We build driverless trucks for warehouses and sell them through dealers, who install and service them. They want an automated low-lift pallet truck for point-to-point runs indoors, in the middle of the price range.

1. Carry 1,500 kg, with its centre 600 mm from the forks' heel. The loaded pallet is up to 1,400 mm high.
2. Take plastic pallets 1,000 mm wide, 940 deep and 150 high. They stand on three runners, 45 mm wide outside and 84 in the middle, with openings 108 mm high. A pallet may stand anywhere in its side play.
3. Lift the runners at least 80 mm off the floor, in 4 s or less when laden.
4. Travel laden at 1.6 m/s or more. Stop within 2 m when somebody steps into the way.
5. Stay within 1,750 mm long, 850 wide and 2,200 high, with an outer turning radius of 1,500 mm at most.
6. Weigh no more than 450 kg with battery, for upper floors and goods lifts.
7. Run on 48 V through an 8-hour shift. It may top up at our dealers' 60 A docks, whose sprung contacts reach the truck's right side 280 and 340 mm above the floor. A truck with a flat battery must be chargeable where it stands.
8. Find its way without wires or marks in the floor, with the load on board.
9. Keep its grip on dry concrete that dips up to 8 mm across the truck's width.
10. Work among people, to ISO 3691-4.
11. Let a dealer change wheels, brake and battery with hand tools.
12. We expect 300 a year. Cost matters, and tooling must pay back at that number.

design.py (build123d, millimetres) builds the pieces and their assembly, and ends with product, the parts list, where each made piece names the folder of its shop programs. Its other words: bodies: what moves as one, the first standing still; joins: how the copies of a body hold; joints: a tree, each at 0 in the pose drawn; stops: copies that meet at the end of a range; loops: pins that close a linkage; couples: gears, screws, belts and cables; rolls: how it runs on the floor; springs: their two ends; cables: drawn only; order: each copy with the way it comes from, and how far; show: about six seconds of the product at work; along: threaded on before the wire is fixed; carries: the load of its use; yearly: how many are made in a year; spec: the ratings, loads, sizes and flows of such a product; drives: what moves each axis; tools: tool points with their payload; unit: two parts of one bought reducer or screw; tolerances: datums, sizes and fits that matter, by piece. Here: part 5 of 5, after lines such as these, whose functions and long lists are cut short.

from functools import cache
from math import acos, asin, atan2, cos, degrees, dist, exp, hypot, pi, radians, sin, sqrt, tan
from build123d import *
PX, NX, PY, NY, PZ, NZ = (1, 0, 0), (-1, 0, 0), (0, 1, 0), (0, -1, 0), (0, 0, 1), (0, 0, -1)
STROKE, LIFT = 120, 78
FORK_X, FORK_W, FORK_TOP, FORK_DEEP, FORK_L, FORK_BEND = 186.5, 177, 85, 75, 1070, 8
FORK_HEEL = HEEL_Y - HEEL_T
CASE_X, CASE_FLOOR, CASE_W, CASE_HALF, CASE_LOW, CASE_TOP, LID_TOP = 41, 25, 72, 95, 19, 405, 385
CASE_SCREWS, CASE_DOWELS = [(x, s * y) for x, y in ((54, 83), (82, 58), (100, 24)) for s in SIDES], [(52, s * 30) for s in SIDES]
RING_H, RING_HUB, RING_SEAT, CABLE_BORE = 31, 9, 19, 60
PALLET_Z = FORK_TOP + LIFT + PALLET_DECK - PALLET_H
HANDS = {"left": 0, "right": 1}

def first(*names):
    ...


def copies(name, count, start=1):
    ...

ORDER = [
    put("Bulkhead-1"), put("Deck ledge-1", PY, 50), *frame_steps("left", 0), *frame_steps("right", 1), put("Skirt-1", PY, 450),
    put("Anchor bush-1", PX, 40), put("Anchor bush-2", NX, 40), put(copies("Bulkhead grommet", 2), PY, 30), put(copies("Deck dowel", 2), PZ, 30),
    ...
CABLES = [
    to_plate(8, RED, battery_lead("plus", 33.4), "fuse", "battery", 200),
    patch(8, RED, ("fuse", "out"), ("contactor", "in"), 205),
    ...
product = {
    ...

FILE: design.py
    "rolls": {"along": list(PY), "driven_by": "traction", "wheels": [["traction", "Tyre-1"]] + [
        [f"{name} {wheel.lower()}", f"{wheel}-{hand + 1}"] for name, hand in HANDS.items() for wheel in ("Load roller", "Castor wheel")]},
    "drives": [
        {"joint": "traction", "by": first("Traction motor", "Traction rotor"), "rated": 90, "peak": 250, "speed": 900, "brake": True},
        {"joint": "steering", "by": first("Steering motor", "Steering rotor"), "rated": 245, "peak": 300, "speed": 84},  # the drive limits the peak to the gearbox's 50 N m
        {"joint": "lift", "by": first("Cylinder barrel", "Cylinder rod"), "rated": 18000, "peak": 20100, "speed": 40, "brake": True},
    ],
    "tools": [{"on": "Fork blade-1", "at": [0, FORK_HEEL - 600, FORK_TOP + LIFT], "payload_kg": 1500}],  # the load centre: level with the blades, midway between them
    "carries": [{"on": copies("Fork blade", 2), "newtons": 14715}],

    # Rails. 48 V from the battery, 100 A fuse, 16 mm2: through the main contactor to the junction box, whose fuses feed the traction drive (63 A fuse; 40 A, 120 A peak, 2 x 10 mm2),
    # the steering drive (20 A fuse; 12 A, 36 A peak, 2 x 2.5 mm2) and the pump (35 A fuse; 22 A, 2 x 6 mm2). 48 V control, 10 A fuse: through the key switch to the converter, and on
    # through the precharge resistor to the junction box, which keeps the drives' capacitors and logic up while the main contactor is open.
    # 24 V, 10 A, from the converter to the interface board, where each branch has its fuse: computer 4 A, safety controller with scanners and brake 4 A, feed of the safe rail 2.5 A,
    # pump relay 0.5 A, lowering valve 1.25 A, charge contactor's coil 0.5 A, warning light 1 A, and a self-resetting 0.1 A for each of the four sensors.
    # Charging, 60 A, 2 x 10 mm2: collector, charge contactor with its 63 A fuse, battery. The collector is dead until the computer, docked, closes that contactor.
    # The charging socket (2 x 10 mm2) is tapped between that contactor and its fuse, so a portable charger fills a flat battery with nothing switched on.
    # Traction motor (4 x 6 mm2): traction drive. Steering motor (4 x 1.5 mm2): steering drive. Both drives, the battery and the interface board are on the computer's CAN.
    # Safety controller, inputs: two stop buttons, reset button, two floor scanners, two flank scanners, bumper, two tip sensors, the charging socket's pilot contact, which bars
    # driving, and both encoders, whose signals it passes on to the drives. It switches the scanners' fields with speed and steering angle, and tells the computer of warning fields and trips.
    # It allows only 0.3 m/s forks first, in a tight turn, or while the heel plate covers the flank scanners' view astern; the truck travels with its forks raised, laden or not.
    # In wider bends its limit falls with the steering angle, which keeps the sideways acceleration to 0.2 m/s2.
    # Its outputs: torque off at both drives; brake (1.25 A) and main contactor (with its mirror contact), 0.75 mm2, each cut in both poles and clamped by a varistor, so that
    # the brake closes in 0.05 s; and the board's safe 24 V, which the board reads back. Pump relay and lowering valve (0.75 mm2): short-circuit-proof outputs of the board on that safe rail.
    # Charge contactor's coil and warning light: its other two outputs. Steering zero, two stroke switches, pallet sensor: its inputs.
    # Lidar, two cameras, antenna, screen, speaker: computer. No fan.
    # A trip is a stop of category 1: the traction drive ramps down at 1.1 m/s2 under the controller's watch, and only then, or if the ramp fails, are torque and brake cut.
    # The brake then drags 870 N at the tread with empty forks, where 1,250 N would lift the load rollers, and 2,780 N with 1,500 kg. The upper stroke switch stops the pump short of
    # the cylinder's end, so that the pressure at the brake is that of the load.
    # The 13 mm line from the power pack to the cylinder is the oil hose, EN 857 1SC DN 6 for 225 bar, least bend radius 75
    # The 5 mm line from the power pack to the brake is a microbore hose, DN 2 for 400 bar, least bend radius 20; it lies in the steering coil with the cables
    # Ties hold the looms every 200 mm and at both ends of the steering coil and of the forks' loop; they are left off
    "cables": CABLES,
    "tolerances": {
        "Ring gear": {"features": [{"at": [*p, RING_HUB], "size": "H8", "position": 0.02} for p in CASE_DOWELS]},
        "Gear case": {"features": [{"at": [y, CASE_TOP - 8, x - CASE_X], "size": "H7", "position": 0.02} for x, y in CASE_DOWELS]},
    },
    "order": ORDER,
    "show": [
        {"move": {"lift": -PALLET_Z}, "seconds": 1},
        {"move": {"lift": STROKE - LIFT}, "seconds": 1.5},
        {"move": {"traction": 360}, "seconds": 2},
        {"move": {"steering": 60}, "seconds": 0.8},
        {"move": {"steering": 0}, "seconds": 0.8},
        {"move": {"lift": -PALLET_Z}, "seconds": 1.2},
    ],
    "spec": {"grams": 400000, "volts": 48, "watts": 2900, "run_hours": 8},
}
